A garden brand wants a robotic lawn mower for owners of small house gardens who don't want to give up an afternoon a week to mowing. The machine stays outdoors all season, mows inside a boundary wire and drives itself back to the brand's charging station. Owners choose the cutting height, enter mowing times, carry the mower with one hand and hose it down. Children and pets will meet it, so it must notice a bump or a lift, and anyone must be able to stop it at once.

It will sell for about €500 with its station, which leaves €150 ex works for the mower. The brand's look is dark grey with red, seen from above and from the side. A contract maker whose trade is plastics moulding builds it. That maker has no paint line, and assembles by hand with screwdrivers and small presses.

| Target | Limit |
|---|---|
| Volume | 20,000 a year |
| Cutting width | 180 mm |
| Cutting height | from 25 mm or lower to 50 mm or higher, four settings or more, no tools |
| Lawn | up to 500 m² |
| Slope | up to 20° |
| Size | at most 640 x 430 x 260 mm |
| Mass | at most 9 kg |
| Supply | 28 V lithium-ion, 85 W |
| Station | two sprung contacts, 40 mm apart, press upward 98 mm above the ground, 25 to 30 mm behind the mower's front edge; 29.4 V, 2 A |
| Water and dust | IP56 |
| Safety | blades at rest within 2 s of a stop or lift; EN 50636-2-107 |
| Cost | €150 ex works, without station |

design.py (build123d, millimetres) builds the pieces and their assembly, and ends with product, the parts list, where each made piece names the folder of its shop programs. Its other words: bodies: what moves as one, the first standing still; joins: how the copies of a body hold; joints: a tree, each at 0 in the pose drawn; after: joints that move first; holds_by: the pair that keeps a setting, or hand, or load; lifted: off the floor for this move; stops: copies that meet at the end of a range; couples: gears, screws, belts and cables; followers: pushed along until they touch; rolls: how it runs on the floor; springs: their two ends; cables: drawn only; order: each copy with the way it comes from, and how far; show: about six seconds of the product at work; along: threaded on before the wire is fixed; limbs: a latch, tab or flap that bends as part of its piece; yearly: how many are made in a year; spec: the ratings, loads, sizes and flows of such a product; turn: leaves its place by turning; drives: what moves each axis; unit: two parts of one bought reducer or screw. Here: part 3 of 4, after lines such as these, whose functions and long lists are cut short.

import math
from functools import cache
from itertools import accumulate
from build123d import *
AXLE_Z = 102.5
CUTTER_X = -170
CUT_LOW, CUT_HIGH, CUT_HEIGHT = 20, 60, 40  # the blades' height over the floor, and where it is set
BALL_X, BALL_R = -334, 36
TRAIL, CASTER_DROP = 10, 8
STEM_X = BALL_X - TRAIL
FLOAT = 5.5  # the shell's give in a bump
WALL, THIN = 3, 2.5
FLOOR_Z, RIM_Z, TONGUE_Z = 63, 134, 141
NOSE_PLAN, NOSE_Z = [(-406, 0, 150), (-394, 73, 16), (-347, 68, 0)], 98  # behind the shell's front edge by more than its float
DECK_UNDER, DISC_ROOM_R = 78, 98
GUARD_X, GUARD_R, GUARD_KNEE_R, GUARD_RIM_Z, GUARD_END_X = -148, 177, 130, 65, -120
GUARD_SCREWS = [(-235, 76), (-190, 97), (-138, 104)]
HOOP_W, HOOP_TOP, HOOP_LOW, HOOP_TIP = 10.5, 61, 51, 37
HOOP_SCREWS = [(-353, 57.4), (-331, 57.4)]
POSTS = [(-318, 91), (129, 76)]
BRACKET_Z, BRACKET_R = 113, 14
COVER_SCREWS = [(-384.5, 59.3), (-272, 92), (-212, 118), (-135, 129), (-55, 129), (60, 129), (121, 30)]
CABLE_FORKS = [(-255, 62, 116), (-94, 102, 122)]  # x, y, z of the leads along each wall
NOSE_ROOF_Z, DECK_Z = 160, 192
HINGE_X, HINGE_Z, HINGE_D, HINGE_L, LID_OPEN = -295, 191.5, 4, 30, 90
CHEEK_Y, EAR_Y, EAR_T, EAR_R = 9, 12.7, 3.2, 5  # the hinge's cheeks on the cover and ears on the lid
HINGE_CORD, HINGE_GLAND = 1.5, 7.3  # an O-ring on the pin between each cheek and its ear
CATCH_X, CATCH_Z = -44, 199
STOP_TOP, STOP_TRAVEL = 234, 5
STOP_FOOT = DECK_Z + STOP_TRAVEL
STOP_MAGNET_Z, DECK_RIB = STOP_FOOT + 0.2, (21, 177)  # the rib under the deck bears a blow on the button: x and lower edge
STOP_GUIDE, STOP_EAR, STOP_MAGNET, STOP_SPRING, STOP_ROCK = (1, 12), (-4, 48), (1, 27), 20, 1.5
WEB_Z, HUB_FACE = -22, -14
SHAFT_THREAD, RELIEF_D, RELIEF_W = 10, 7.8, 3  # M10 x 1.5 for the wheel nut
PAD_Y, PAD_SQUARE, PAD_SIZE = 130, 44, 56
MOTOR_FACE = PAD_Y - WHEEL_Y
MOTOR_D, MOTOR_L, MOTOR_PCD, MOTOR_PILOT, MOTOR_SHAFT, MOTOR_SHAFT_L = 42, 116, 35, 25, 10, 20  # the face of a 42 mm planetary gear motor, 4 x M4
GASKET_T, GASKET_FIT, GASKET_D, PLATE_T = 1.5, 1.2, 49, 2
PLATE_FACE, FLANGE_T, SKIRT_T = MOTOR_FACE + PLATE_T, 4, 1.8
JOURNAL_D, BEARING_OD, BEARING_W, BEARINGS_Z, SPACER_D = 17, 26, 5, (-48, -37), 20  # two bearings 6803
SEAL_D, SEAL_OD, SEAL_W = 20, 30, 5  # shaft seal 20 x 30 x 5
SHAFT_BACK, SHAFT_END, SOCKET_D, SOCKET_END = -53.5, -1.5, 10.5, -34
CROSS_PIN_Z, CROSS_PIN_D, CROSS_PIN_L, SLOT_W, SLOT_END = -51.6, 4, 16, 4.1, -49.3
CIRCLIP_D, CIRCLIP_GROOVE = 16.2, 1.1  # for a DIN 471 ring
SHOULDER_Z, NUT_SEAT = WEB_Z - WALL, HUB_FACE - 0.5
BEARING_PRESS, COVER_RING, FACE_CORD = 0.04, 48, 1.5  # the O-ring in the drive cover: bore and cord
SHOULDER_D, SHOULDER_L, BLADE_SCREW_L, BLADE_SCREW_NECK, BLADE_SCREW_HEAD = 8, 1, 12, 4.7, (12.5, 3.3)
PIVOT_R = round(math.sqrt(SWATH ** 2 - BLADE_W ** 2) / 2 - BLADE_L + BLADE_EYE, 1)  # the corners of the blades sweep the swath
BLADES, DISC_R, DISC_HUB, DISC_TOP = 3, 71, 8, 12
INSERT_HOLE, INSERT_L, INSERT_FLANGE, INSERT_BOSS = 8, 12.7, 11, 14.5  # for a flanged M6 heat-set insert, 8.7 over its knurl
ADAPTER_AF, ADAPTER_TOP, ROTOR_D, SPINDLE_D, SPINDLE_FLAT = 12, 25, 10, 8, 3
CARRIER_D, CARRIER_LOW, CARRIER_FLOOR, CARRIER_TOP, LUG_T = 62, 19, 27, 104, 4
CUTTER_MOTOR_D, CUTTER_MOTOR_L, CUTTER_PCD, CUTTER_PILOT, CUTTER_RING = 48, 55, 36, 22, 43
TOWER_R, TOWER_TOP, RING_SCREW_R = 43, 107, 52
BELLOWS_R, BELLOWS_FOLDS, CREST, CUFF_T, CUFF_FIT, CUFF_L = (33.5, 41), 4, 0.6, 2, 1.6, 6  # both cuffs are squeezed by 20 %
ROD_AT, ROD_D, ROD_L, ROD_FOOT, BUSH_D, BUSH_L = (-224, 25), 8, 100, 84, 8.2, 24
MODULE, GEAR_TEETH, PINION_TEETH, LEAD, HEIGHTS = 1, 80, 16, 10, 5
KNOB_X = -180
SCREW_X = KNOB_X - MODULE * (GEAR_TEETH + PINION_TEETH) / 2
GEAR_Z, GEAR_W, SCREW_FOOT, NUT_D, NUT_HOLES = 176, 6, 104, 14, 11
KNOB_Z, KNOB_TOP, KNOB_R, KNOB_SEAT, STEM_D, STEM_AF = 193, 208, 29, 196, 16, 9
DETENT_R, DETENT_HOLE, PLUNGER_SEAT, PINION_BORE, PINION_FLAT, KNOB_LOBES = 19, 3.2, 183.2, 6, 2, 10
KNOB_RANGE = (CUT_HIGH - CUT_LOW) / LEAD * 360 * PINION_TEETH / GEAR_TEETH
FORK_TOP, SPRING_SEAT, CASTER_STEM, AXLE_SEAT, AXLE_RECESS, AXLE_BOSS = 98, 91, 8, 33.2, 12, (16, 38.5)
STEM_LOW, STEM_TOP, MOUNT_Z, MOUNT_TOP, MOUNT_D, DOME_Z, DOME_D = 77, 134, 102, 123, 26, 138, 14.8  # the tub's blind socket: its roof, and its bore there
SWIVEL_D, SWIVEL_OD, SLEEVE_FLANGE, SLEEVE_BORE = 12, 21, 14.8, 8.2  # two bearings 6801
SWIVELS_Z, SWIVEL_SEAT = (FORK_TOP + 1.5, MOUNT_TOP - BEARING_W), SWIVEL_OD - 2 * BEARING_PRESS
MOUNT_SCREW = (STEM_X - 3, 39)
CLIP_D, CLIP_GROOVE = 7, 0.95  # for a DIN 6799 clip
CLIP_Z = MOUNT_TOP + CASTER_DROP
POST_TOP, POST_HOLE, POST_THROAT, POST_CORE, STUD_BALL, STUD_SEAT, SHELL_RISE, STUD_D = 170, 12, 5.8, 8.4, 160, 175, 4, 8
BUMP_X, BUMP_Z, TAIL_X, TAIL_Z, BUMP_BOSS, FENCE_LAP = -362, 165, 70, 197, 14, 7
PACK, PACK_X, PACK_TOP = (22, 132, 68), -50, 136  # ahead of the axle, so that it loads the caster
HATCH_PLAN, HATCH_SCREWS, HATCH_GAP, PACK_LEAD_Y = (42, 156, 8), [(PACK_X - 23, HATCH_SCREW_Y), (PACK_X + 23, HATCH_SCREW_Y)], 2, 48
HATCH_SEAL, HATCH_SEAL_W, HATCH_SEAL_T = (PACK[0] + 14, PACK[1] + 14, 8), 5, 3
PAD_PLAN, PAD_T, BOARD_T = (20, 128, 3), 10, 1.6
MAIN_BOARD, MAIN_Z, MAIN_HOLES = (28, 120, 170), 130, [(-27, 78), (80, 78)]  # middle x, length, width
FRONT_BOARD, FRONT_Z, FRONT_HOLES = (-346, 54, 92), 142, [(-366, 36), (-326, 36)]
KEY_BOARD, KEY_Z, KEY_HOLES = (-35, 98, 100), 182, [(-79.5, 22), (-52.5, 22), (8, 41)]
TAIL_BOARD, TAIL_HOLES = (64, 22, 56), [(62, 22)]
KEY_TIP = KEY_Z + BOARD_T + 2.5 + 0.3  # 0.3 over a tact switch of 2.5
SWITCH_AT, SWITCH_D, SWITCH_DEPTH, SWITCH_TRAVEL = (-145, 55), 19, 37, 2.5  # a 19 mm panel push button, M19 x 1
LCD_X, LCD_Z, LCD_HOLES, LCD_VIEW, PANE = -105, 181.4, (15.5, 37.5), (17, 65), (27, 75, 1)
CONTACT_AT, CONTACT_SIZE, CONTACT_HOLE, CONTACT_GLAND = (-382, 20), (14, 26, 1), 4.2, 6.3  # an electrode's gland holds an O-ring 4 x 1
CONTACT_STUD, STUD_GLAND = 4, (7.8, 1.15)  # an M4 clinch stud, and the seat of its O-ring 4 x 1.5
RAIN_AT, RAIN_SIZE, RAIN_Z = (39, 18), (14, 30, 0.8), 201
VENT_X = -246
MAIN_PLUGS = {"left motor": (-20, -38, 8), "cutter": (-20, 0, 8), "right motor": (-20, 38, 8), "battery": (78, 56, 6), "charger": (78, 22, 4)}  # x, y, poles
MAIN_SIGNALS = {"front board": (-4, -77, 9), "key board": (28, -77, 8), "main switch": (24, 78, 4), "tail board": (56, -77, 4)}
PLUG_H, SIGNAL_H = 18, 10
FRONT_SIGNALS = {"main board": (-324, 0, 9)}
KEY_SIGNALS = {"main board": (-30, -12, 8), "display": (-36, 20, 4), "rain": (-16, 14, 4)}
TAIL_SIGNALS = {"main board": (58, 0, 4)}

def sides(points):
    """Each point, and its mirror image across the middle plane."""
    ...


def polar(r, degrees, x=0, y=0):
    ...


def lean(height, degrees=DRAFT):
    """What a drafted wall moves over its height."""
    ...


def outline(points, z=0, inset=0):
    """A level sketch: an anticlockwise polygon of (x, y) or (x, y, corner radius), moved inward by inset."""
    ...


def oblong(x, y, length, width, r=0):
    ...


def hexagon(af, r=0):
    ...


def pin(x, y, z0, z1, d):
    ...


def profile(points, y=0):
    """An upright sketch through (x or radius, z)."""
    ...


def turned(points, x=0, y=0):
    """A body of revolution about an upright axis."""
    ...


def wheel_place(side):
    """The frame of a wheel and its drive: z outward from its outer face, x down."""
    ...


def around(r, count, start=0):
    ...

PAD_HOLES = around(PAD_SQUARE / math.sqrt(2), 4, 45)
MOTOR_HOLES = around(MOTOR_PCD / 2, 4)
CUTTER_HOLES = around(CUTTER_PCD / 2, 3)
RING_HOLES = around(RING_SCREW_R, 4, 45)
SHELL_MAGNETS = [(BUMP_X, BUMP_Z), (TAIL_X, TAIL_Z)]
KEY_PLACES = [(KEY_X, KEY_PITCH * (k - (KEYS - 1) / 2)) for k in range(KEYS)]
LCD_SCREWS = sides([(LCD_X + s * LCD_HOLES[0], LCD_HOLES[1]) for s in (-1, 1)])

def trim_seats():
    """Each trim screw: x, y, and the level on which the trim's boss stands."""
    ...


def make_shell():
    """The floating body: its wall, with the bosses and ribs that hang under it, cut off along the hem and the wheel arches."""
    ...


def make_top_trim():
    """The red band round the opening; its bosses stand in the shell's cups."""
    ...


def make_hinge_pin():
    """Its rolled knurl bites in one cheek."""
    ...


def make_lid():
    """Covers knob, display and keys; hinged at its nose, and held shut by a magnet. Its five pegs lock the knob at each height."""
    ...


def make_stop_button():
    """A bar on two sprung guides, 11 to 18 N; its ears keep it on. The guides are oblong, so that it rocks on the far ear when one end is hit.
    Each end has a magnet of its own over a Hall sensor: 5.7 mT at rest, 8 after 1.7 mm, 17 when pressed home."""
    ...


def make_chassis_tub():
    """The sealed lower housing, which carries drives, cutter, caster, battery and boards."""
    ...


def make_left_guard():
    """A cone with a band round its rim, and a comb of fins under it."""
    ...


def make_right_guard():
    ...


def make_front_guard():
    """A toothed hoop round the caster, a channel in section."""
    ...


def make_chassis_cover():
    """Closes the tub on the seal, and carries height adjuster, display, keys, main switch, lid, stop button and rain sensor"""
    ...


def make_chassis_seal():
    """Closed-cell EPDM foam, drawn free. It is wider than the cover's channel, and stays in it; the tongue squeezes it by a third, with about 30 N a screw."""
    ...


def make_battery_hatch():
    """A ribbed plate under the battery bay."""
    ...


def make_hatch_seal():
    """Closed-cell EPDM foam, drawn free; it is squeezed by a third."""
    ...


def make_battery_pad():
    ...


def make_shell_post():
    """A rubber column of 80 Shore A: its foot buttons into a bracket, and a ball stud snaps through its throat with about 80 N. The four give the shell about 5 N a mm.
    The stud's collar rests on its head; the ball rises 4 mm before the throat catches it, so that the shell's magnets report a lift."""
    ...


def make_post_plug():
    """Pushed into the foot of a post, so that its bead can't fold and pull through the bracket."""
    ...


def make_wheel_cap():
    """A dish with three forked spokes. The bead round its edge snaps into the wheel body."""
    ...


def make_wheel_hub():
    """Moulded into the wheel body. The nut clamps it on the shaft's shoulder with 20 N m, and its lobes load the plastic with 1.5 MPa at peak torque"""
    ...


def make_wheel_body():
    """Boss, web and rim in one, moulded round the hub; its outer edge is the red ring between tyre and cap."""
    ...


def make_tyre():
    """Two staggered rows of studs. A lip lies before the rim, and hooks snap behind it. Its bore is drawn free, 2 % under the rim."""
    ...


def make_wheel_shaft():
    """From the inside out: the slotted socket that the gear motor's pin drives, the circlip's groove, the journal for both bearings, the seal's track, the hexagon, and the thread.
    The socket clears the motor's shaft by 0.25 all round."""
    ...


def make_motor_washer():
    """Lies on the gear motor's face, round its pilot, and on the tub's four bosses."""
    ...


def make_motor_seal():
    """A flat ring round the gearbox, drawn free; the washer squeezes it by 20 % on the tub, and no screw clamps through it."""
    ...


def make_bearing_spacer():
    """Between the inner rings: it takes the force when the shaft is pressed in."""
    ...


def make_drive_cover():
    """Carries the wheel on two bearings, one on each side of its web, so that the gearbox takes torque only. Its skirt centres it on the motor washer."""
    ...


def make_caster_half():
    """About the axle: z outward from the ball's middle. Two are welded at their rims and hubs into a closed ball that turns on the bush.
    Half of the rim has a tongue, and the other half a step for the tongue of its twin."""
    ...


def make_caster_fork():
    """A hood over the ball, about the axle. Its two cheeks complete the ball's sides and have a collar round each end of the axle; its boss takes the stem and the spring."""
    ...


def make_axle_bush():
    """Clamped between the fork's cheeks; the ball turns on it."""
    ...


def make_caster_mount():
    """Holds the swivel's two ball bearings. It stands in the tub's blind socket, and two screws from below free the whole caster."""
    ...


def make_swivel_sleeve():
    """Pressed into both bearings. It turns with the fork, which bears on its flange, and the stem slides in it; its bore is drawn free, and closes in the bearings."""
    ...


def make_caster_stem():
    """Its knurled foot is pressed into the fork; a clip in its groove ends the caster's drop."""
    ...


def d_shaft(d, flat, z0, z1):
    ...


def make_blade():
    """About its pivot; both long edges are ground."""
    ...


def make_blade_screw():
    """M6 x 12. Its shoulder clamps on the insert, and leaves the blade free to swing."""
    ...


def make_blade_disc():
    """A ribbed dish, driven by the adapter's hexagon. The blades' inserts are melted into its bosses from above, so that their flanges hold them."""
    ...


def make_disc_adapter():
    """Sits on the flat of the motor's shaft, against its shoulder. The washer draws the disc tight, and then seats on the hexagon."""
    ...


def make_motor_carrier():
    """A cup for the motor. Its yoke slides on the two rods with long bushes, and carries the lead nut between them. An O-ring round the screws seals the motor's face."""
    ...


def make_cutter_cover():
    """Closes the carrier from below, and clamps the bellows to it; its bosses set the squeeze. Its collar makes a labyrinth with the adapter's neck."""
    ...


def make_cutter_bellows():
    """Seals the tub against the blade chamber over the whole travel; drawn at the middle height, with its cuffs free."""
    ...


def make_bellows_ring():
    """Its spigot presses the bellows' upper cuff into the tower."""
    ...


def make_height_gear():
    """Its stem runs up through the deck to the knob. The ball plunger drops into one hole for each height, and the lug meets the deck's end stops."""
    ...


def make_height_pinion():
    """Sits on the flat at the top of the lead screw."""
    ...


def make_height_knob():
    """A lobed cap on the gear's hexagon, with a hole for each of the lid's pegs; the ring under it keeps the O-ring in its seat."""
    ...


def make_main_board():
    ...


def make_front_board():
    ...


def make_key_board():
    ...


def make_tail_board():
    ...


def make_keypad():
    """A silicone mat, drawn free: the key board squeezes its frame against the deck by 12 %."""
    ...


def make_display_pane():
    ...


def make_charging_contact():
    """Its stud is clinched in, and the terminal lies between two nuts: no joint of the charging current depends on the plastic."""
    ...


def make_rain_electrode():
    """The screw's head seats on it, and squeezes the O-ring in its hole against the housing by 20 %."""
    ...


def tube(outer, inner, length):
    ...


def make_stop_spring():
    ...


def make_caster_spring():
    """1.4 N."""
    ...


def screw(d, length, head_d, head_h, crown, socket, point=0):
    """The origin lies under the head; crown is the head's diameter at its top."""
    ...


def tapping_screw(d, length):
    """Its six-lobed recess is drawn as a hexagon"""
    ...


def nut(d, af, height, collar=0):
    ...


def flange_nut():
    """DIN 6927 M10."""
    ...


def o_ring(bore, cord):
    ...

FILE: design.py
def bearing_ring(outer, inner, seat):
    """One ring of a sealed ball bearing, chamfered on the face of that diameter."""
    with BuildPart() as ring:
        add(tube(outer, inner, BEARING_W))
        chamfer([edge for edge in ring.edges().filter_by(GeomType.CIRCLE) if abs(edge.radius - seat / 2) < 0.01], 0.3)
    return ring.part


def switch_body():
    """The origin lies under the head, which brings its own sealing ring."""
    r, pocket = SWITCH_D / 2, -0.6 - SWITCH_TRAVEL
    with BuildPart() as body:
        revolve(profile([(0, -30), (r - 1, -30), (r - 1, -16), (r, -16), (r, 0), (11, 0), (11, 1.2), (10.2, 2), (7.35, 2), (7.35, pocket), (0, pocket)]), Axis.Z)
        with Locations((0, 0, 3.5 - SWITCH_DEPTH)), GridLocations(4.75, 0, 3, 1):
            Box(0.5, 2.8, 7)
        with Locations((0, 0, 2 - SWITCH_DEPTH)):
            Cylinder(0.6, 12, rotation=(0, 90, 0), mode=Mode.SUBTRACT)
    return body.part


def switch_button():
    with BuildPart() as button:
        add(pin(0, 0, -0.5, 2.3, 14.5))
        fillet(button.edges().sort_by(Axis.Z)[-1], 0.25)
    return button.part


def switch_nut():
    """In the switch's frame, on a panel of 2."""
    with BuildPart() as part:
        extrude(outline(hexagon(22), -2), -3)
        Hole(SWITCH_D / 2 + 0.04, 20)
    return part.part


def e_clip():
    with BuildPart() as clip:
        with BuildSketch():
            Circle(7)
            Circle(CLIP_D / 2, mode=Mode.SUBTRACT)
            Polygon((0, -2.95), (3, -2.95), (7, -4.5), (7, 4.5), (3, 2.95), (0, 2.95), align=None, mode=Mode.SUBTRACT)
        extrude(amount=0.9)
    return clip.part


def circlip():
    """DIN 471, 17 x 1."""
    r = CIRCLIP_D / 2
    with BuildPart() as ring:
        with BuildSketch():
            with Locations((0, 0.5)):
                Circle(r + 1.8)
            with Locations((0, -r - 1.3)):
                RectangleRounded(10, 4.4, 1)
                Rectangle(3.3, 8, mode=Mode.SUBTRACT)
            Circle(r, mode=Mode.SUBTRACT)
            with Locations((-3.3, -r - 1.5), (3.3, -r - 1.5)):
                Circle(0.85, mode=Mode.SUBTRACT)
        extrude(amount=1)
    return ring.part


def flanged_insert():
    """The origin lies under the flange. Its knurl is left off"""
    r, low = INSERT_HOLE / 2 + 0.04, SHOULDER_L - 0.2 - DISC_TOP
    return turned([(3, low), (r, low), (r + lean(-low, 0.5), 0), (INSERT_FLANGE / 2, 0), (INSERT_FLANGE / 2, low + INSERT_L), (3, low + INSERT_L)])


def dowel(d, length, c):
    return turned([(0, 0), (d / 2 - c, 0), (d / 2, c), (d / 2, length - c), (d / 2 - c, length), (0, length)])


def lip_seal(bore, outside, width):
    """Drawn free: its rubber coat is 0.3 over the seat."""
    r, rim = bore / 2, outside / 2 + 0.15
    return turned([(r + 1, 0), (rim, 0), (rim, width), (rim - 1.5, width), (rim - 1.5, 1.5), (r + 2.2, 1.5), (r + 2.2, width - 1), (r + 0.6, width - 1), (r - 0.15, width - 2.2)])


def motor_case(d, length, pilot, shaft, holes, seam):
    """Its face lies on z = 0, and the case behind it; seam parts the gearbox or end shield from the motor."""
    r = d / 2
    with BuildPart() as case:
        groove = [(r, -seam - 0.5), (r - 0.6, -seam), (r, 0.5 - seam)]
        revolve(profile([(0, -length), (r - 1.5, -length), (r, 1.5 - length), *groove, (r, -0.5), (r - 0.5, 0), (pilot / 2, 0), (pilot / 2, 2), (shaft / 2 + 0.03, 2), (shaft / 2 + 0.03, -20), (0, -20)]), Axis.Z)
        add([pin(x, y, -9, 0, 4) for x, y in holes], mode=Mode.SUBTRACT)
    return case.part


def gearmotor_shaft():
    """Ordered with the hole for the spring pin."""
    return dowel(MOTOR_SHAFT - 0.03, MOTOR_SHAFT_L + 19.9, 0.5).moved(Location((0, 0, -19.9))) - Solid.make_cylinder(CROSS_PIN_D / 2, 20, Plane((-10, 0, CROSS_PIN_Z - MOTOR_FACE), z_dir=(1, 0, 0)))


def cutter_rotor():
    face = CARRIER_FLOOR + WALL
    return pin(0, 0, ADAPTER_TOP - face, 19.9, ROTOR_D).fuse(d_shaft(SPINDLE_D, SPINDLE_FLAT, DISC_HUB + 1 - face, ADAPTER_TOP - face), pin(0, 0, -3 - face, DISC_HUB + 1 - face, 6)).clean()


def lead_screw():
    """Five starts; ordered with its ends turned and pointed, and drawn without its thread"""
    foot, top, end = SCREW_FOOT - 10, GEAR_Z - 1, DECK_Z - THIN - 0.5
    journals = dowel(PINION_BORE, end - foot, 1).moved(Location((0, 0, foot))) & pin(0, 0, foot, top, 10).fuse(d_shaft(10, PINION_FLAT, top, end))
    return pin(0, 0, SCREW_FOOT, top, 10).fuse(journals)


def lead_nut():
    with BuildPart() as part:
        extrude(outline(oblong(0, 0, 17, 30, 6)), 3.5)
        add(pin(0, 0, -14, 0, NUT_D))
        add([pin(0, 0, -14, 4, 10.1), *(pin(0, y, 0, 4, 3.2) for y in (-NUT_HOLES, NUT_HOLES))], mode=Mode.SUBTRACT)
    return part.part


def ball_stud():
    """With a collar and a long neck: the origin lies on the shoulder, the thread points up."""
    reach = STUD_SEAT - STUD_BALL
    return pin(0, 0, 0, 10, 5).fuse(Solid.extrude(outline(hexagon(7)), (0, 0, -3.5)), pin(0, 0, POST_TOP - STUD_SEAT, -3.5, 10), pin(0, 0, -reach, -3.5, 5), Solid.make_sphere(STUD_D / 2, Plane((0, 0, -reach))))


def battery_pack():
    """Its socket is drawn in one with the plug of the lead"""
    with BuildPart() as pack:
        with BuildSketch():
            RectangleRounded(*PACK[:2], 8)
        extrude(amount=PACK[2])
        add(power_connector(6).moved(Location((0, PACK_LEAD_Y, PACK[2]))))
    return pack.part


def lcd_module():
    with BuildPart() as lcd:
        extrude(outline(oblong(0, 0, 36, 80)), -BOARD_T)
        extrude(outline(oblong(0, 0, 24.3, 71.3)), 7.6)
        extrude(outline(oblong(4, 12, 19, 42), -BOARD_T), -7)
        add([pin(x - LCD_X, y, -BOARD_T, 0, 2.5) for x, y in LCD_SCREWS], mode=Mode.SUBTRACT)
    return lcd.part


def power_connector(poles):
    """A two-row 3 mm header, its rows along y, drawn in one with its latched plug"""
    length = poles * 1.5 + 3.7
    with BuildPart() as part:
        extrude(outline(oblong(0, 0, 7.4, length)), 9.9)
        extrude(outline(oblong(0, 0, 6.8, length - 2.8), 9.9), PLUG_H - 9.9)
        extrude(outline(oblong(4.7, 0, 2.8, 3.4), 6), 10)
    return part.part


def signal_connector(poles):
    """A one-row 2.5 mm header, its row along x, drawn in one with its keyed plug"""
    length = poles * 2.5 + 2.4
    with BuildPart() as part:
        extrude(outline(oblong(0, 0, length, 5.8)), 7)
        extrude(outline(oblong(0, 0, length - 1.6, 4.1), 7), SIGNAL_H - 7)
    return part.part


def ring_terminal():
    with BuildPart() as part:
        with BuildSketch():
            Circle(4)
            with Locations((6.5, 0)):
                Rectangle(13, 3.4)
            Circle(2.15, mode=Mode.SUBTRACT)
        extrude(amount=0.8)
        extrude(outline(oblong(10, 0, 6, 3.4), 0.8), 2.4)
    return part.part


def at(x, y, z, down=False, turn=0):
    """A place; down turns the piece over."""
    return Location((x, y, z)) * Rot(0, 0, turn) * Rot(180 * down, 0, 0)


if __name__ == "__main__":
    wheels = [wheel_place(-1), wheel_place(1)]
    cutter = at(CUTTER_X, 0, CUT_HEIGHT)
    pivots = [cutter * at(*polar(PIVOT_R, a), 0, turn=a) for a in range(0, 360, 360 // BLADES)]
    axle = [Location((BALL_X, 0, BALL_R), (turn, 0, 0)) for turn in (90, -90)]
    contacts = [at(x, y, NOSE_Z + 0.6, True) for x, y in sides([CONTACT_AT])] + [at(x, y, RAIN_Z - 0.6) for x, y in sides([RAIN_AT])]
    nut_seats = [place * at(0, 0, -depth, True, turn) for place, depth, turn in zip(contacts, (4.2, 4.2, 2.4, 2.4), (0, 0, 90, -90))]
    lug, rest, ring_z = CUT_HEIGHT + CARRIER_TOP, GEAR_Z + GEAR_W + 1.21, (FACE_CORD - 0.35) / 2

    wheel_body, tyre, wheel_cap, wheel_shaft = make_wheel_body(), make_tyre(), make_wheel_cap(), make_wheel_shaft()
    wheel_hub, spacer, shaft_clip, plug, rod = make_wheel_hub(), make_bearing_spacer(), circlip(), make_post_plug(), dowel(ROD_D, ROD_L, 0.8)
    motor_washer, motor_seal, drive_cover = make_motor_washer(), make_motor_seal(), make_drive_cover()
    post, caster_half, blade, stop_spring = make_shell_post(), make_caster_half(), make_blade(), make_stop_spring()
    contact, electrode, blade_screw = make_charging_contact(), make_rain_electrode(), make_blade_screw()
    gearmotor, output = motor_case(MOTOR_D, MOTOR_L, MOTOR_PILOT, MOTOR_SHAFT, MOTOR_HOLES, 56), gearmotor_shaft()
    outer_ring, inner_ring, shaft_seal = bearing_ring(BEARING_OD, 20.1, BEARING_OD), bearing_ring(19.9, JOURNAL_D, JOURNAL_D), lip_seal(SEAL_D, SEAL_OD, SEAL_W)
    swivel_outer, swivel_inner = bearing_ring(SWIVEL_OD, 15.1, SWIVEL_OD), bearing_ring(14.9, SWIVEL_D, SWIVEL_D)
    st39, st39_long, st29_short, st29, st29_long, st22 = tapping_screw(3.9, 13), tapping_screw(3.9, 16), tapping_screw(2.9, 8), tapping_screw(2.9, 9.5), tapping_screw(2.9, 13), tapping_screw(2.2, 6.5)
    m3, m4, m4_long, m4_button = screw(3, 12, 5.5, 3, 5, 2.5), screw(4, 10, 8, 3.1, 4.9, 3), screw(4, 12, 8, 3.1, 4.9, 3), screw(4, 14, 7.6, 2.2, 3.2, 2.5)
    lock3, nut4, lock4, nut10, washer4 = nut(3, 5.5, 2.4, 1.6), nut(4, 7, 3.2), nut(4, 7, 3.2, 1.8), flange_nut(), tube(9, 4.3, 0.8)
    cover_ring, contact_ring, stud_ring, hinge_ring = o_ring(COVER_RING, FACE_CORD), o_ring(4, 1), o_ring(CONTACT_STUD, FACE_CORD), o_ring(HINGE_D, HINGE_CORD)
    clinch_stud = turned([(0, 0), (2, 0), (2, 14.5), (1.55, 15), (0, 15)])
    spring_pin, insert, magnet, shell_magnet, stud, terminal = tube(CROSS_PIN_D, 2.4, CROSS_PIN_L), flanged_insert(), pin(0, 0, 0, 3, 6), pin(0, 0, 0, 5, 10), ball_stud(), ring_terminal()
    power8, signal9, signal8, signal4 = power_connector(8), signal_connector(9), signal_connector(8), signal_connector(4)

    assembly = Compound(children=[
        Location() * make_chassis_tub(),  # Chassis tub-1
        Location() * make_chassis_cover(),  # Chassis cover-1
        Location() * make_chassis_seal(),  # Chassis seal-1
        *[at(x, y, RIM_Z + WALL + 0.5) * st39 for x, y in sides(COVER_SCREWS)],  # Cover screw
        Location() * make_front_guard(),  # Front guard-1
        *[at(x, y, HOOP_TOP - THIN, True) * st29_long for x, y in sides(HOOP_SCREWS)],  # Front guard screw
        at(GUARD_X, 0, 0) * make_left_guard(),  # Left guard-1
        at(GUARD_X, 0, 0) * make_right_guard(),  # Right guard-1
        *[at(x, y, DECK_UNDER - WALL, True) * st39 for x, y in sides(GUARD_SCREWS)],  # Guard screw
        at(PACK_X, 0, PACK_TOP - PACK[2]) * battery_pack(),  # Battery-1
        Location() * make_battery_hatch(),  # Battery hatch-1
        at(PACK_X, 0, FLOOR_Z - (HATCH_GAP + HATCH_SEAL_T) / 2) * make_hatch_seal(),  # Hatch seal-1
        at(PACK_X, 0, FLOOR_Z - HATCH_GAP) * make_battery_pad(),  # Battery pad-1
        *[at(x, y, FLOOR_Z - HATCH_GAP - THIN, True) * st39 for x, y in sides(HATCH_SCREWS)],  # Hatch screw
        *[w * at(0, 0, MOTOR_FACE) * gearmotor for w in wheels],  # Gearmotor
        *[w * at(0, 0, MOTOR_FACE) * output for w in wheels],  # Gearmotor shaft
        *[w * at(0, 0, MOTOR_FACE - (GASKET_T + GASKET_FIT) / 2) * motor_seal for w in wheels],  # Motor seal
        *[w * at(0, 0, MOTOR_FACE) * motor_washer for w in wheels],  # Motor washer
        *[w * at(x, y, PLATE_FACE) * m4 for w in wheels for x, y in MOTOR_HOLES],  # Gearmotor screw
        *[w * wheel_shaft for w in wheels],  # Wheel shaft
        *[w * Location((-CROSS_PIN_L / 2, 0, CROSS_PIN_Z), (0, 90, 0)) * spring_pin for w in wheels],  # Spring pin
        *[w * drive_cover for w in wheels],  # Drive cover
        *[w * at(0, 0, PLATE_FACE + ring_z) * cover_ring for w in wheels],  # Cover O-ring
        *[w * at(0, 0, z) * outer_ring for w in wheels for z in BEARINGS_Z],  # Bearing outer ring
        *[w * at(0, 0, z) * inner_ring for w in wheels for z in BEARINGS_Z],  # Bearing inner ring
        *[w * at(0, 0, BEARINGS_Z[0] + BEARING_W) * spacer for w in wheels],  # Bearing spacer
        *[w * at(0, 0, BEARINGS_Z[0] - 1, turn=45) * shaft_clip for w in wheels],  # Shaft circlip
        *[w * at(0, 0, SHOULDER_Z - 1, True) * shaft_seal for w in wheels],  # Shaft seal
        *[w * at(x, y, PLATE_FACE + FLANGE_T) * st39_long for w in wheels for x, y in PAD_HOLES],  # Drive screw
        *[w * wheel_hub for w in wheels],  # Wheel hub
        *[w * wheel_body for w in wheels],  # Wheel body
        *[w * tyre for w in wheels],  # Tyre
        *[w * at(0, 0, HUB_FACE) * nut10 for w in wheels],  # Wheel nut
        *[w * wheel_cap for w in wheels],  # Wheel cap
        Location() * make_caster_mount(),  # Caster mount-1
        *[at(x, y, MOUNT_Z, True) * st39 for x, y in sides([MOUNT_SCREW])],  # Mount screw
        *[at(STEM_X, 0, z) * swivel_outer for z in SWIVELS_Z],  # Swivel outer ring
        *[at(STEM_X, 0, z) * swivel_inner for z in SWIVELS_Z],  # Swivel inner ring
        at(STEM_X, 0, 0) * make_swivel_sleeve(),  # Swivel sleeve-1
        at(BALL_X, 0, BALL_R) * make_caster_fork(),  # Caster fork-1
        at(STEM_X, 0, STEM_LOW) * make_caster_stem(),  # Caster stem-1
        at(STEM_X, 0, SPRING_SEAT) * make_caster_spring(),  # Caster spring-1
        at(STEM_X, 0, CLIP_Z) * e_clip(),  # Stem clip-1
        at(STEM_X, 0, STEM_TOP) * magnet,  # Lift magnet-1
        axle[0] * make_axle_bush(),  # Axle bush-1
        *[side * caster_half for side in axle],  # Caster half
        axle[0] * at(0, 0, AXLE_SEAT) * screw(6, 70, 10.5, 3.3, 4.2, 4),  # Caster axle-1
        axle[1] * at(0, 0, AXLE_SEAT) * nut(6, 10, 3.2),  # Axle nut-1
        *[at(x, y, ROD_FOOT) * rod for x, y in sides([ROD_AT])],  # Guide rod
        at(CUTTER_X, 0, 0) * make_cutter_bellows(),  # Cutter bellows-1
        at(CUTTER_X, 0, 0) * make_bellows_ring(),  # Bellows ring-1
        *[at(CUTTER_X + x, y, TOWER_TOP + CUFF_FIT + THIN) * st29 for x, y in RING_HOLES],  # Ring screw
        cutter * make_motor_carrier(),  # Motor carrier-1
        cutter * at(0, 0, CARRIER_FLOOR + WALL, True) * motor_case(CUTTER_MOTOR_D, CUTTER_MOTOR_L, CUTTER_PILOT, ROTOR_D, CUTTER_HOLES, 8),  # Cutter motor-1
        cutter * at(0, 0, CARRIER_FLOOR + WALL - ring_z) * o_ring(CUTTER_RING, FACE_CORD),  # Motor O-ring-1
        cutter * at(0, 0, CARRIER_FLOOR + WALL) * cutter_rotor(),  # Cutter rotor-1
        cutter * make_cutter_cover(),  # Cutter cover-1
        *[cutter * at(x, y, CARRIER_FLOOR - THIN, True) * m4_long for x, y in CUTTER_HOLES],  # Cutter motor screw
        cutter * make_disc_adapter(),  # Disc adapter-1
        cutter * make_blade_disc(),  # Blade disc-1
        cutter * at(0, 0, DISC_HUB - 2.5) * tube(15.5, 7, 2.5),  # Disc washer-1
        cutter * at(0, 0, DISC_HUB - 4.1) * tube(11.8, 6.1, 1.6),  # Spring washer-1
        cutter * at(0, 0, DISC_HUB - 4.1, True) * nut(6, 10, 5.2),  # Disc nut-1
        *[pivot * at(0, 0, DISC_TOP) * insert for pivot in pivots],  # Pivot insert
        *[pivot * blade for pivot in pivots],  # Blade
        *[pivot * at(0, 0, -0.2, True) * blade_screw for pivot in pivots],  # Blade screw
        at(SCREW_X, 0, 0) * lead_screw(),  # Lead screw-1
        at(SCREW_X, 0, lug) * lead_nut(),  # Lead nut-1
        *[at(SCREW_X, y, lug + 3.5) * m3 for y in (-NUT_HOLES, NUT_HOLES)],  # Lug screw
        *[at(SCREW_X, y, lug - LUG_T, True) * lock3 for y in (-NUT_HOLES, NUT_HOLES)],  # Lug nut
        at(SCREW_X, 0, 0) * make_height_pinion(),  # Height pinion-1
        at(KNOB_X, 0, 0) * make_height_gear(),  # Height gear-1
        at(KNOB_X, 0, KNOB_SEAT - 1.9) * o_ring(STEM_D, 2),  # Stem O-ring-1
        at(KNOB_X, 0, 0) * make_height_knob(),  # Height knob-1
        at(KNOB_X, 0, KNOB_TOP) * st39,  # Knob screw-1

        at(KNOB_X + DETENT_R, 0, PLUNGER_SEAT) * turned([(0, 5), (2.545, 5), (2.545, 0), (2.8, 0), (2.8, -1), (2.05, -1), (2.05, 4.5), (0, 4.5)]),  # Detent plunger-1
        at(KNOB_X + DETENT_R, 0, rest) * Solid.make_sphere(2),  # Detent ball-1
        at(0, 0, MAIN_Z) * make_main_board(),  # Main board-1
        at(0, 0, FRONT_Z) * make_front_board(),  # Front board-1
        at(0, 0, KEY_Z) * make_key_board(),  # Key board-1
        at(0, 0, KEY_Z) * make_tail_board(),  # Tail board-1
        *[at(x, y, z + BOARD_T) * st29 for holes, z in ((MAIN_HOLES, MAIN_Z), (FRONT_HOLES, FRONT_Z)) for x, y in sides(holes)],  # Board screw
        *[at(x, y, KEY_Z, True) * st29_short for x, y in sides(KEY_HOLES + TAIL_HOLES)],  # Key board screw
        *[at(x, y, MAIN_Z + BOARD_T) * power8 for x, y, poles in MAIN_PLUGS.values() if poles == 8],  # Motor connector
        at(*MAIN_PLUGS["battery"][:2], MAIN_Z + BOARD_T) * power_connector(6),  # Battery connector-1
        at(*MAIN_PLUGS["charger"][:2], MAIN_Z + BOARD_T) * power_connector(4),  # Supply connector-1
        at(*MAIN_SIGNALS["front board"][:2], MAIN_Z + BOARD_T) * signal9,  # Front connector-1
        at(*FRONT_SIGNALS["main board"][:2], FRONT_Z, True, 90) * signal9,  # Front connector-2
        at(*MAIN_SIGNALS["key board"][:2], MAIN_Z + BOARD_T) * signal8,  # Signal connector-1
        at(*KEY_SIGNALS["main board"][:2], KEY_Z, True) * signal8,  # Signal connector-2
        *[at(x, y, KEY_Z, True) * signal4 for x, y, poles in KEY_SIGNALS.values() if poles == 4],  # Small connector
        *[at(x, y, MAIN_Z + BOARD_T) * signal4 for x, y, poles in MAIN_SIGNALS.values() if poles == 4],  # Small connector
        at(*TAIL_SIGNALS["main board"][:2], KEY_Z, True, 90) * signal4,  # Small connector-5
        Location() * make_keypad(),  # Keypad-1
        at(*SWITCH_AT, DECK_Z, turn=90) * switch_body(),  # Main switch-1
        at(*SWITCH_AT, DECK_Z) * switch_button(),  # Switch button-1
        at(*SWITCH_AT, DECK_Z - THIN + 2) * switch_nut(),  # Switch nut-1
        at(LCD_X, 0, LCD_Z) * lcd_module(),  # Display-1
        *[at(x, y, LCD_Z - BOARD_T, True) * st22 for x, y in LCD_SCREWS],  # Display screw
        at(LCD_X, 0, DECK_Z - PANE[2]) * make_display_pane(),  # Display pane-1
        at(VENT_X, 0, DECK_Z) * pin(0, 0, 0, 0.4, 12),  # Vent membrane-1
        *[place * contact for place in contacts[:2]],  # Charging contact
        *[place * electrode for place in contacts[2:]],  # Rain electrode
        *[place * at(0, 0, -STUD_GLAND[1] / 2) * stud_ring for place in contacts[:2]],  # Stud O-ring
        *[place * at(0, 0, RAIN_SIZE[2] / 2) * contact_ring for place in contacts[2:]],  # Contact O-ring
        *[place * at(0, 0, CONTACT_SIZE[2], True) * clinch_stud for place in contacts[:2]],  # Contact stud
        *[place * at(0, 0, RAIN_SIZE[2]) * m4_button for place in contacts[2:]],  # Contact screw
        *[seat * at(0, 0, -0.8) * washer4 for seat in nut_seats[:2]],  # Contact washer
        *[seat * nut4 for seat in nut_seats],  # Contact nut
        *[seat * at(0, 0, 3.2) * terminal for seat in nut_seats],  # Ring terminal
        *[seat * at(0, 0, 4) * lock4 for seat in nut_seats],  # Terminal nut
        *[at(x, y, DECK_Z) * stop_spring for x, y in sides([STOP_GUIDE])],  # Stop spring
        Location() * make_stop_button(),  # Stop button-1
        *[at(x, y, STOP_MAGNET_Z) * magnet for x, y in sides([STOP_MAGNET])],  # Stop magnet
        *[at(x, y, STOP_FOOT + THIN) * washer4 for x, y in sides([STOP_EAR])],  # Keeper washer
        *[at(x, y, STOP_FOOT + THIN + 0.8) * st29 for x, y in sides([STOP_EAR])],  # Keeper screw
        Location() * make_lid(),  # Lid-1
        Location((HINGE_X, 0, HINGE_Z), (90, 0, 0)) * make_hinge_pin(),  # Hinge pin-1
        *[Location((HINGE_X, side * (EAR_Y - EAR_T / 2 - 0.39 * HINGE_CORD), HINGE_Z), (90, 0, 0)) * hinge_ring for side in (-1, 1)],  # Hinge O-ring
        *[at(CATCH_X, 0, CATCH_Z, down) * magnet for down in (True, False)],  # Catch magnet
        *[at(x, y, BRACKET_Z) * post for x, y in sides(POSTS)],  # Shell post
        *[at(x, y, BRACKET_Z) * plug for x, y in sides(POSTS)],  # Post plug
        Location() * make_shell(),  # Shell-1
        Location() * make_top_trim(),  # Top trim-1
        *[at(x, y, seat - THIN, True) * st29 for x, y, seat in trim_seats()],  # Trim screw
        *[at(x, y, STUD_SEAT) * stud for x, y in sides(POSTS)],  # Ball stud
        *[at(x, 0, z) * shell_magnet for x, z in SHELL_MAGNETS],  # Bump magnet
    ])


def copies(name, *numbers):
    """copies("Pin", 3) is Pin-1 to Pin-3; copies("Pin", 2, 4) is Pin-2 to Pin-4."""
    first, last = numbers if len(numbers) == 2 else (1, numbers[0])
    return [f"{name}-{k}" for k in range(first, last + 1)]


def made(name, material, finish, **words):
    return {name: {"folder": name.lower().replace(" ", "_"), "material": material, "finish": finish, **words}}


def put(names, way=None, travel=40):
    return {"put": names if isinstance(names, list) else [names], **({"from": list(way), "travel": travel} if way else {})}


def tapped(holes):
    return [{"male": False, "d": 4, "pitch": 0.7, "from": [x, y, 0], "to": [x, y, -9]} for x, y in holes]


def lead(d, finish, *corners, start="chassis"):
    """A cable along straight runs, bent to 3.2 diameters at each corner; start is the body on which it begins."""
    points = [Vector(p) for p in corners]
    ways = [(b - a).normalized() for a, b in zip(points, points[1:])]
    through = [(start, points[0], ways[0])]
    for corner, a, b in zip(points[1:], ways, ways[1:]):
        reach = 3.2 * d * math.tan(math.radians(a.get_angle(b)) / 2)
        through += [("chassis", corner - a * reach, a), ("chassis", corner + b * reach, b)]
    through.append(("chassis", points[-1], ways[-1]))
    return {"d": d, "finish": finish, "through": [[body, *([round(v, 2) for v in p] for p in place)] for body, *place in through]}


def into(name, z, shift=0):
    """The last two points of a lead: over its plug on the main board at the height z, and in the plug; shift runs along the plug's row."""
    x, y, _ = {**MAIN_PLUGS, **MAIN_SIGNALS}[name]
    x, y, height = (x, y + shift, PLUG_H) if name in MAIN_PLUGS else (x + shift, y, SIGNAL_H)
    return (x, y, z), (x, y, MAIN_Z + BOARD_T + height)


def out_of(plugs, name, board_z, z, shift=0):
    """The first two points of a lead: in a plug that hangs under a board, and below it at the height z."""
    x, y, _ = plugs[name]
    return (x + shift, y, board_z - SIGNAL_H), (x + shift, y, z)


def along_wall(side, shift=0):
    """The run through both cable forks on one side."""
    (x0, y0, z0), (x1, y1, z1) = CABLE_FORKS
    return [(x, side * y + shift, z) for x, y, z in ((x0 - 20, y0, z0), (x0 + 15, y0, z0), (CUTTER_X - 10, y1, z1), (x1 + 16, y1, z1))]


def drive_steps(n, side):
    """Each bearing is pressed in by its outer ring; the shaft is pressed in with the inboard inner ring resting on the anvil."""
    out, inward = (0, side, 0), (0, -side, 0)
    inboard, outboard = ([f"Bearing outer ring-{k}", f"Bearing inner ring-{k}"] for k in (2 * n - 1, 2 * n))
    return [
        {"group": f"drive {n}", "steps": [
            put([f"Gearmotor-{n}", f"Gearmotor shaft-{n}"]), put(f"Spring pin-{n}", UP), put(f"Motor seal-{n}", out), put(f"Motor washer-{n}", out), put(copies("Gearmotor screw", 4 * n - 3, 4 * n), out)]},
        {"group": f"axle {n}", "steps": [
            put(f"Drive cover-{n}"), put(outboard, out), put(f"Bearing spacer-{n}", inward), put(inboard, inward), put(f"Shaft seal-{n}", out),
            put(f"Wheel shaft-{n}", out), put(f"Shaft circlip-{n}", inward), put(f"Cover O-ring-{n}", inward)]},
        put(f"@drive {n}", out, 130), put(f"@axle {n}", out, 60), put(copies("Drive screw", 4 * n - 3, 4 * n), out)]


def terminal_steps(first, inward):
    """One nut draws each of a pair of plates against the housing, and the lock nut clamps the terminal on that nut."""
    return [put(copies(name, first, first + 1), inward, 70) for name in ("Contact nut", "Ring terminal", "Terminal nut")]


def wheel_steps(n, side):
    out = (0, side, 0)
    return [
        {"group": f"wheel {n}", "steps": [put(f"Wheel hub-{n}"), put(f"Wheel body-{n}", out), put(f"Tyre-{n}", out, 50)]},
        put(f"@wheel {n}", out, 60), put(f"Wheel nut-{n}", out), put(f"Wheel cap-{n}", out)]


UP, DOWN, AHEAD, LEFT, RIGHT = (0, 0, 1), (0, 0, -1), (-1, 0, 0), (0, -1, 0), (0, 1, 0)
BLACK, ANTHRACITE, GREY, RED = "#232426 plastic", "#303338 plastic", "#4b505a plastic", "#d22d26 plastic"
GEARMOTOR = "brushless planetary gear motor 42 mm, 24 V 15.7 W, 139:1, 31 rpm, with Hall sensors"
CUTTER_MOTOR = "brushless motor 48 mm, 24 V 50 W, 3000 rpm, with Hall sensors"
LEAD_SCREW, PLUNGER = "lead screw Tr10x10 with flange nut", "press-in ball plunger 5 x 6 with collar, stroke 1, 4 to 7 N"
SWITCH = "panel push button 19 mm, latching, flush, 5 A"
MAIN_CONNECTORS = [*copies("Motor connector", 3), "Battery connector-1", "Supply connector-1", "Front connector-1", "Signal connector-1", *copies("Small connector", 3, 4)]
HEIGHT_RATIO = GEAR_TEETH / PINION_TEETH
LOOP_Z, CUTTER_MOTOR_TOP = 166.5, CUT_HEIGHT + CARRIER_FLOOR + WALL + CUTTER_MOTOR_L
FLOAT_TURN = round(math.degrees(FLOAT / (POSTS[1][0] - BUMP_X)), 2)

product = {
    "name": "Robotic lawn mower, 28 V, 180 mm",
    "yearly": 20000,
    "pieces": {
        **made("Shell", "ASA", ANTHRACITE), **made("Top trim", "ASA", RED), **made("Lid", "ASA", GREY), **made("Stop button", "ASA", RED),
        **made("Chassis tub", "PP-GF30", BLACK), **made("Chassis cover", "ASA", ANTHRACITE), **made("Chassis seal", "foam", "black foam"),
        **made("Front guard", "PP", BLACK), **made("Left guard", "PP", BLACK), **made("Right guard", "PP", BLACK),
        **made("Battery hatch", "PP-GF30", BLACK), **made("Hatch seal", "foam", "black foam"), **made("Battery pad", "foam", "black foam"),
        **made("Motor seal", "rubber NBR", "black rubber"), **made("Motor washer", "galvanised steel DX51D", "zinc steel"), **made("Drive cover", "PP-GF30", BLACK),
        **made("Wheel shaft", "stainless steel 303", "stainless steel", threads=[{"male": True, "d": SHAFT_THREAD, "pitch": 1.5, "from": [0, 0, SHAFT_END], "to": [0, 0, NUT_SEAT + RELIEF_W]}]),
        **made("Bearing spacer", "mild steel S235", "steel"), **made("Wheel hub", "aluminium A380", "aluminium"), **made("Wheel body", "PP", RED), **made("Tyre", "rubber EPDM", "black rubber"), **made("Wheel cap", "ASA", BLACK),
        **made("Caster mount", "acetal (POM)", BLACK), **made("Swivel sleeve", "acetal (POM)", "white plastic"), **made("Caster fork", "PA6-GF30", BLACK), **made("Caster stem", "stainless steel 304", "stainless steel"),
        **made("Caster spring", "stainless steel 304", "stainless steel"), **made("Axle bush", "acetal (POM)", "white plastic"), **made("Caster half", "PP", BLACK),
        **made("Motor carrier", "acetal (POM)", BLACK), **made("Cutter cover", "PP-GF30", BLACK), **made("Disc adapter", "aluminium A380", "aluminium"),
        **made("Cutter bellows", "rubber EPDM", "black rubber"), **made("Bellows ring", "PP-GF30", BLACK),
        **made("Blade disc", "PA6-GF30", BLACK), **made("Blade", "stainless steel 420", "stainless steel"),
        **made("Blade screw", "stainless steel 304", "stainless steel", threads=[{"male": True, "d": 6, "pitch": 1, "from": [0, 0, -BLADE_SCREW_L], "to": [0, 0, -SHOULDER_L - 1.3]}]),
        **made("Height pinion", "PA6", "white plastic"), **made("Height gear", "acetal (POM)", "white plastic"), **made("Height knob", "ASA", RED),
        **made("Main board", "FR4", "green"), **made("Front board", "FR4", "green"), **made("Key board", "FR4", "green"), **made("Tail board", "FR4", "green"),
        **made("Keypad", "silicone", "grey rubber"), **made("Display pane", "PC", "clear"),
        **made("Charging contact", "brass C260", "nickel"), **made("Rain electrode", "stainless steel 304", "stainless steel"),
        **made("Stop spring", "stainless steel 304", "stainless steel"), **made("Hinge pin", "stainless steel 304", "stainless steel"), **made("Shell post", "rubber CR", "black rubber"), **made("Post plug", "PP", BLACK),
        "Battery": {"bought": "lithium-ion pack 7S1P 18650, 28 V 2 Ah, with protection board, thermistor and Micro-Fit socket", "finish": "blue plastic", "grams": 400},
        "Gearmotor": {"bought": GEARMOTOR, "finish": "zinc steel", "grams": 630, "threads": tapped(MOTOR_HOLES)},
        "Gearmotor shaft": {"bought": GEARMOTOR, "finish": "steel", "grams": 22},
        "Cutter motor": {"bought": CUTTER_MOTOR, "finish": "blackened steel", "grams": 480, "threads": tapped(CUTTER_HOLES)},
        "Cutter rotor": {"bought": CUTTER_MOTOR, "finish": "steel", "grams": 19, "threads": [{"male": True, "d": 6, "pitch": 1, "from": [0, 0, -3 - CARRIER_FLOOR - WALL], "to": [0, 0, DISC_HUB - CARRIER_FLOOR - WALL]}]},
        "Lead screw": {"bought": LEAD_SCREW, "finish": "stainless steel", "grams": 42},
        "Lead nut": {"bought": LEAD_SCREW, "finish": "brass", "grams": 20},
        "Detent plunger": {"bought": PLUNGER, "finish": "stainless steel", "grams": 0.5},
        "Detent ball": {"bought": PLUNGER, "finish": "stainless steel", "grams": 0.3},
        "Main switch": {"bought": SWITCH, "finish": "stainless steel", "material": "stainless steel 304", "grams": 21.6, "threads": [{"male": True, "d": SWITCH_D, "pitch": 1, "from": [0, 0, 0], "to": [0, 0, -16]}]},
        "Switch button": {"bought": SWITCH, "finish": "stainless steel", "material": "stainless steel 304", "grams": 3.6},
        "Switch nut": {"bought": SWITCH, "finish": "nickel", "material": "nickel brass", "grams": 4.2, "threads": [{"male": False, "d": SWITCH_D, "pitch": 1, "from": [0, 0, -2], "to": [0, 0, -5]}]},
        "Wheel nut": {"bought": "all-metal prevailing-torque flange nut M10, DIN 6927", "finish": "zinc steel", "material": "steel", "grams": 13, "threads": [{"male": False, "d": SHAFT_THREAD, "pitch": 1.5, "from": [0, 0, 0], "to": [0, 0, 11.4]}]},
        "Display": {"bought": "LCD module 1602 with I2C backpack, 5 V", "finish": "dark green plastic", "grams": 35},
        "Motor connector": {"bought": "Micro-Fit 3.0 header with keyed plug, 8 poles, 5 A", "finish": "black plastic", "grams": 2},
        "Battery connector": {"bought": "Micro-Fit 3.0 header with keyed plug, 6 poles, 5 A a pole", "finish": "black plastic", "grams": 1.5},
        "Supply connector": {"bought": "Micro-Fit 3.0 header with keyed plug, 4 poles, 5 A", "finish": "black plastic", "grams": 1},
        "Front connector": {"bought": "JST XH header with keyed plug, 9 poles", "finish": "white plastic", "grams": 1.1},
        "Signal connector": {"bought": "JST XH header with keyed plug, 8 poles", "finish": "white plastic", "grams": 1},
        "Small connector": {"bought": "JST XH header with keyed plug, 4 poles", "finish": "white plastic", "grams": 0.6},
        "Ring terminal": {"bought": "crimp ring terminal M4, 1 mm2", "finish": "tin", "material": "copper", "grams": 0.6},
        "Vent membrane": {"bought": "adhesive PTFE vent membrane 12 mm", "finish": "white plastic", "grams": 0.1},
        "Shaft seal": {"bought": "rotary shaft seal 20 x 30 x 5, type AS, nbr", "finish": "black rubber", "material": "rubber NBR", "grams": 4},
        **{f"{name} {ring} ring": {"bought": bearing, "finish": "steel", "material": "bearing steel 100Cr6", "grams": grams} for name, bearing, weights in (
            ("Bearing", "deep-groove ball bearing 6803-2RS, 17 x 26 x 5", (5, 2.5)), ("Swivel", "deep-groove ball bearing 6801-2RS, 12 x 21 x 5", (4, 2))) for ring, grams in zip(("outer", "inner"), weights)},
        "Shaft circlip": {"bought": "external circlip DIN 471 17 x 1", "finish": "blackened steel", "material": "spring steel", "grams": 0.8},
        "Pivot insert": {"bought": "flanged heat-set insert M6 x 12.7, knurl 8.7 for an 8.0 hole", "finish": "brass", "material": "brass C360", "grams": 3,
                         "threads": [{"male": False, "d": 6, "pitch": 1, "from": [0, 0, SHOULDER_L - 0.2 - DISC_TOP], "to": [0, 0, SHOULDER_L - 0.2 - DISC_TOP + INSERT_L]}]},
        "Spring pin": {"bought": "spring pin ISO 8752 4 x 16", "finish": "blackened steel", "material": "spring steel", "grams": 1},
        "Disc washer": {"bought": "washer 15.5 x 7 x 2.5", "finish": "zinc steel", "material": "steel", "grams": 3},
        "Spring washer": {"bought": "spring lock washer DIN 127 M6", "finish": "zinc steel", "material": "spring steel", "grams": 1},
        "Ball stud": {"bought": "ball stud 8 mm with collar, long neck, M5 thread-forming", "finish": "zinc steel", "material": "steel", "grams": 5, "threads": [{"male": True, "d": 5, "pitch": -0.8, "from": [0, 0, 0], "to": [0, 0, 10]}]},
        # The screws of motors, blades and the caster's axle have a thread-locking patch; the magnets are NdFeB N42, south pole down.
        **{name: {"bought": part} for part, names in {
            "TAPPING 3.9x13": ["Cover screw", "Guard screw", "Hatch screw", "Knob screw", "Mount screw"], "TAPPING 3.9x16": ["Drive screw"], "TAPPING 2.9x13": ["Front guard screw"],
            "TAPPING 2.9x9.5": ["Board screw", "Keeper screw", "Trim screw", "Ring screw"], "TAPPING 2.9x8": ["Key board screw"], "TAPPING 2.2x6.5": ["Display screw"],
            "ISO7045 M4x10": ["Gearmotor screw"], "ISO7045 M4x12": ["Cutter motor screw"], "ISO7380 M4x14": ["Contact screw"],
            "ISO7380 M6x70": ["Caster axle"], "ISO4762 M3x12": ["Lug screw"], "ISO4032 M4": ["Contact nut"], "ISO4032 M6": ["Disc nut"],
            "ISO10511 M3": ["Lug nut"], "ISO10511 M4": ["Terminal nut"], "ISO4035 M6": ["Axle nut"], "ISO7089 M4": ["Keeper washer", "Contact washer"], "STUD M4x15": ["Contact stud"],
            "DIN6799 7": ["Stem clip"], "ISO2338 8x100": ["Guide rod"],
            "ORING 4x1": ["Contact O-ring"], "ORING 4x1.5": ["Hinge O-ring", "Stud O-ring"], "ORING 16x2": ["Stem O-ring"], "ORING 43x1.5": ["Motor O-ring"], "ORING 48x1.5": ["Cover O-ring"],
            "MAGNET 6x3": ["Lift magnet", "Stop magnet", "Catch magnet"], "MAGNET 10x5": ["Bump magnet"]}.items() for name in names},
    },
    "bodies": {
        "chassis": ["Chassis tub-1"],
        **{name: [*(f"{piece}-{n}" for piece in ("Gearmotor shaft", "Wheel shaft", "Spring pin", "Bearing spacer", "Shaft circlip", "Wheel hub", "Wheel body", "Tyre", "Wheel nut", "Wheel cap")),
                  *copies("Bearing inner ring", 2 * n - 1, 2 * n)] for n, name in ((1, "left wheel"), (2, "right wheel"))},
        "swivel": ["Swivel sleeve-1", *copies("Swivel inner ring", 2)],
        "caster": ["Caster fork-1", "Caster stem-1", "Stem clip-1", "Lift magnet-1", "Axle bush-1", "Caster axle-1", "Axle nut-1"],
        "ball": copies("Caster half", 2),
        "carrier": ["Motor carrier-1", "Cutter motor-1", "Motor O-ring-1", "Cutter cover-1", "Cutter bellows-1", *copies("Cutter motor screw", 3), "Lead nut-1", *copies("Lug screw", 2), *copies("Lug nut", 2)],
        "disc": ["Cutter rotor-1", "Disc adapter-1", "Blade disc-1", "Disc washer-1", "Spring washer-1", "Disc nut-1", *copies("Pivot insert", 3), *copies("Blade screw", 3)],
        **{f"blade {n}": [f"Blade-{n}"] for n in (1, 2, 3)},
        "lead screw": ["Lead screw-1", "Height pinion-1"],
        "knob": ["Height gear-1", "Height knob-1", "Knob screw-1"],
        "detent": ["Detent ball-1"],
        "switch": ["Switch button-1"],
        "button": ["Stop button-1", *copies("Stop magnet", 2)],
        "lid": ["Lid-1", "Catch magnet-2"],
        "shell": ["Shell-1", "Top trim-1", *copies("Trim screw", 10), *copies("Ball stud", 4), *copies("Bump magnet", 2)],
    },
    "joins": [
        *[[f"{a}-{n}", f"{b}-{n}", how] for n in (1, 2) for a, b, how in (
            ("Spring pin", "Gearmotor shaft", "press"), ("Shaft circlip", "Wheel shaft", "snap"), ("Shaft seal", "Drive cover", "press"),
            ("Wheel body", "Wheel hub", "overmould"), ("Tyre", "Wheel body", "press"), ("Wheel cap", "Wheel body", "snap"))],
        *[[f"Bearing {ring} ring-{k}", f"{seat}-{(k + 1) // 2}", "press"] for k in (1, 2, 3, 4) for ring, seat in (("inner", "Wheel shaft"), ("outer", "Drive cover"))],
        *[[f"Swivel {ring} ring-{k}", seat, "press"] for k in (1, 2) for ring, seat in (("inner", "Swivel sleeve-1"), ("outer", "Caster mount-1"))],
        *[[name, "Chassis tub-1", "press"] for name in copies("Guide rod", 2)],
        *[[f"Contact stud-{n}", f"Charging contact-{n}", "press"] for n in (1, 2)],
        *[[f"Shell post-{n}", "Chassis tub-1", "snap"] for n in (1, 2, 3, 4)], *[[f"Post plug-{n}", f"Shell post-{n}", "press"] for n in (1, 2, 3, 4)],
        *[[name, "Chassis cover-1", "press"] for name in ("Hinge pin-1", "Detent plunger-1", "Chassis seal-1")],
        *[[name, "Chassis cover-1", "glue"] for name in ("Display pane-1", "Vent membrane-1", "Catch magnet-1")],
        *[[name, "Blade disc-1", "press"] for name in copies("Pivot insert", 3)],
        ["Caster half-1", "Caster half-2", "weld"], ["Caster stem-1", "Caster fork-1", "press"], ["Stem clip-1", "Caster stem-1", "snap"], ["Lift magnet-1", "Caster stem-1", "glue"],
        *[[name, "Stop button-1", "glue"] for name in copies("Stop magnet", 2)], ["Catch magnet-2", "Lid-1", "glue"], *[[name, "Shell-1", "glue"] for name in copies("Bump magnet", 2)],
        *[[name, "Main board-1", "solder"] for name in MAIN_CONNECTORS], ["Front connector-2", "Front board-1", "solder"], ["Small connector-5", "Tail board-1", "solder"],
        *[[name, "Key board-1", "solder"] for name in ("Signal connector-2", *copies("Small connector", 2))],
    ],
    "joints": [
        *[{"name": name, "type": "hinge", "on": "chassis", "moves": name, "at": [0, side * PAD_Y, AXLE_Z], "axis": [0, -1, 0]} for name, side in (("left wheel", -1), ("right wheel", 1))],
        {"name": "swivel", "type": "hinge", "on": "chassis", "moves": "swivel", "at": [STEM_X, 0, SWIVELS_Z[0]], "axis": [0, 0, -1]},
        {"name": "caster", "type": "turn-slide", "on": "swivel", "moves": "caster", "at": [STEM_X, 0, FORK_TOP], "axis": [0, 0, -1], "range": [0, CASTER_DROP], "lifted": True},
        {"name": "ball", "type": "hinge", "on": "caster", "moves": "ball", "at": [BALL_X, 0, BALL_R], "axis": [0, -1, 0]},
        {"name": "knob", "type": "hinge", "on": "chassis", "moves": "knob", "at": [KNOB_X, 0, DECK_Z], "axis": [0, 0, 1], "range": [-KNOB_RANGE / 2, KNOB_RANGE / 2], "after": {"lid": LID_OPEN}, "holds_by": ["Detent ball-1", "Height gear-1"]},
        {"name": "detent", "type": "slide", "on": "chassis", "moves": "detent", "at": [KNOB_X + DETENT_R, 0, GEAR_Z + GEAR_W], "axis": [0, 0, 1], "range": [0, 1]},
        {"name": "lead screw", "type": "hinge", "on": "chassis", "moves": "lead screw", "at": [SCREW_X, 0, SCREW_FOOT], "axis": [0, 0, 1]},
        {"name": "height", "type": "slide", "on": "chassis", "moves": "carrier", "at": [ROD_AT[0], 0, CUT_HEIGHT + CARRIER_TOP - BUSH_L / 2], "axis": [0, 0, 1], "range": [CUT_LOW - CUT_HEIGHT, CUT_HIGH - CUT_HEIGHT]},
        {"name": "cutter", "type": "hinge", "on": "carrier", "moves": "disc", "at": [CUTTER_X, 0, CUT_HEIGHT + CARRIER_FLOOR], "axis": [0, 0, -1]},
        *[{"name": f"blade {n}", "type": "hinge", "on": "disc", "moves": f"blade {n}", "at": [x + CUTTER_X, y, CUT_HEIGHT], "axis": [0, 0, 1]} for n, (x, y) in enumerate(around(PIVOT_R, BLADES), 1)],
        {"name": "main switch", "type": "slide", "on": "chassis", "moves": "switch", "at": [*SWITCH_AT, DECK_Z + 2], "axis": [0, 0, -1], "range": [0, SWITCH_TRAVEL]},
        {"name": "stop", "type": "slide", "on": "chassis", "moves": "button", "at": [STOP_GUIDE[0], 0, STOP_FOOT], "axis": [0, 0, -1], "range": [0, STOP_TRAVEL]},
        # Two magnets hold the lid shut with ten times its weight; two squeezed O-rings hold it open with about 0.19 N m, and a slope of 20 degrees asks 0.07.
        {"name": "lid", "type": "hinge", "on": "chassis", "moves": "lid", "at": [HINGE_X, 0, HINGE_Z], "axis": [0, -1, 0], "range": [0, LID_OPEN], "holds_by": ["Hinge O-ring-1", "Lid-1"]},
        {"name": "float", "type": "turn-slide", "on": "chassis", "moves": "shell", "at": [POSTS[1][0], 0, STUD_BALL], "axis": [1, 0, 0], "about": [0, 0, 1], "range": {"slide": [-FLOAT, FLOAT], "turn": [-FLOAT_TURN, FLOAT_TURN]}},
    ],
    "limbs": [{"name": f"key {n}", "of": "Keypad-1", "box": [[x - 5, y - 5, KEY_TIP - 0.2], [x + 5, y + 5, DECK_Z + 3]], "at": [x - 7, y, DECK_Z - THIN], "axis": [0, 1, 0], "range": [0, 7]} for n, (x, y) in enumerate(KEY_PLACES, 1)],
    "stops": [
        *[{"joint": "knob", "at": way * KNOB_RANGE / 2, "between": ["Height gear-1", "Chassis cover-1"]} for way in (-1, 1)],
        {"joint": "caster.slide", "at": 0, "between": ["Caster fork-1", "Swivel sleeve-1"]}, {"joint": "caster.slide", "at": CASTER_DROP, "between": ["Stem clip-1", "Swivel sleeve-1"]},
        {"joint": "height", "at": CUT_LOW - CUT_HEIGHT, "between": ["Motor carrier-1", "Chassis tub-1"]},
        {"joint": "stop", "at": 0, "between": ["Stop button-1", "Keeper washer-1"]}, {"joint": "stop", "at": STOP_TRAVEL, "between": ["Stop button-1", "Chassis cover-1"]},
        *[{"joint": "lid", "at": angle, "between": ["Lid-1", "Chassis cover-1"]} for angle in (0, LID_OPEN)],
        *[{"joint": "float.slide", "at": way * FLOAT, "between": ["Shell-1", "Chassis cover-1"]} for way in (-1, 1)],
    ],
    "couples": [
        {"follows": "lead screw", "drive": "knob", "ratio": -HEIGHT_RATIO, "between": ["Height pinion-1", "Height gear-1"]},
        {"follows": "height", "drive": "lead screw", "ratio": -LEAD / 360, "between": ["Lead nut-1", "Lead screw-1"], "unit": True},
    ],
    "followers": [{"joint": "detent", "between": ["Detent ball-1", "Height gear-1"], "toward": -1}],
    "springs": [
        *[{"copy": f"Shell post-{n}", "from": ["chassis", [x, y, BRACKET_Z + WALL]], "to": ["shell", [x, y, STUD_BALL]]} for n, (x, y) in enumerate(sides(POSTS), 1)],
        {"copy": "Caster spring-1", "from": ["caster", [STEM_X, 0, SPRING_SEAT]], "to": ["swivel", [STEM_X, 0, FORK_TOP]]},
        # The bellows is elastic rubber that is clamped at both ends
        {"copy": "Cutter bellows-1", "from": ["chassis", [CUTTER_X, 0, TOWER_TOP]], "to": ["carrier", [CUTTER_X, 0, CUT_HEIGHT + CARRIER_LOW]]},
        *[{"copy": f"Stop spring-{n}", "from": ["chassis", [x, y, DECK_Z]], "to": ["button", [x, y, DECK_Z + STOP_SPRING]]} for n, (x, y) in enumerate(sides([STOP_GUIDE]), 1)],
    ],
    "rolls": {"along": list(AHEAD), "wheels": [["left wheel", "Tyre-1"], ["right wheel", "Tyre-2"], ["ball", "Caster half-1", "Caster half-2"]]},
    "drives": [
        *[{"joint": name, "by": [f"Gearmotor-{n}", f"Gearmotor shaft-{n}"], "rated": 3.4, "peak": 5.9, "speed": 186, "brake": False} for n, name in ((1, "left wheel"), (2, "right wheel"))],
        {"joint": "cutter", "by": ["Cutter motor-1", "Cutter rotor-1"], "rated": 0.16, "peak": 0.2, "speed": 18000, "brake": False},
    ],
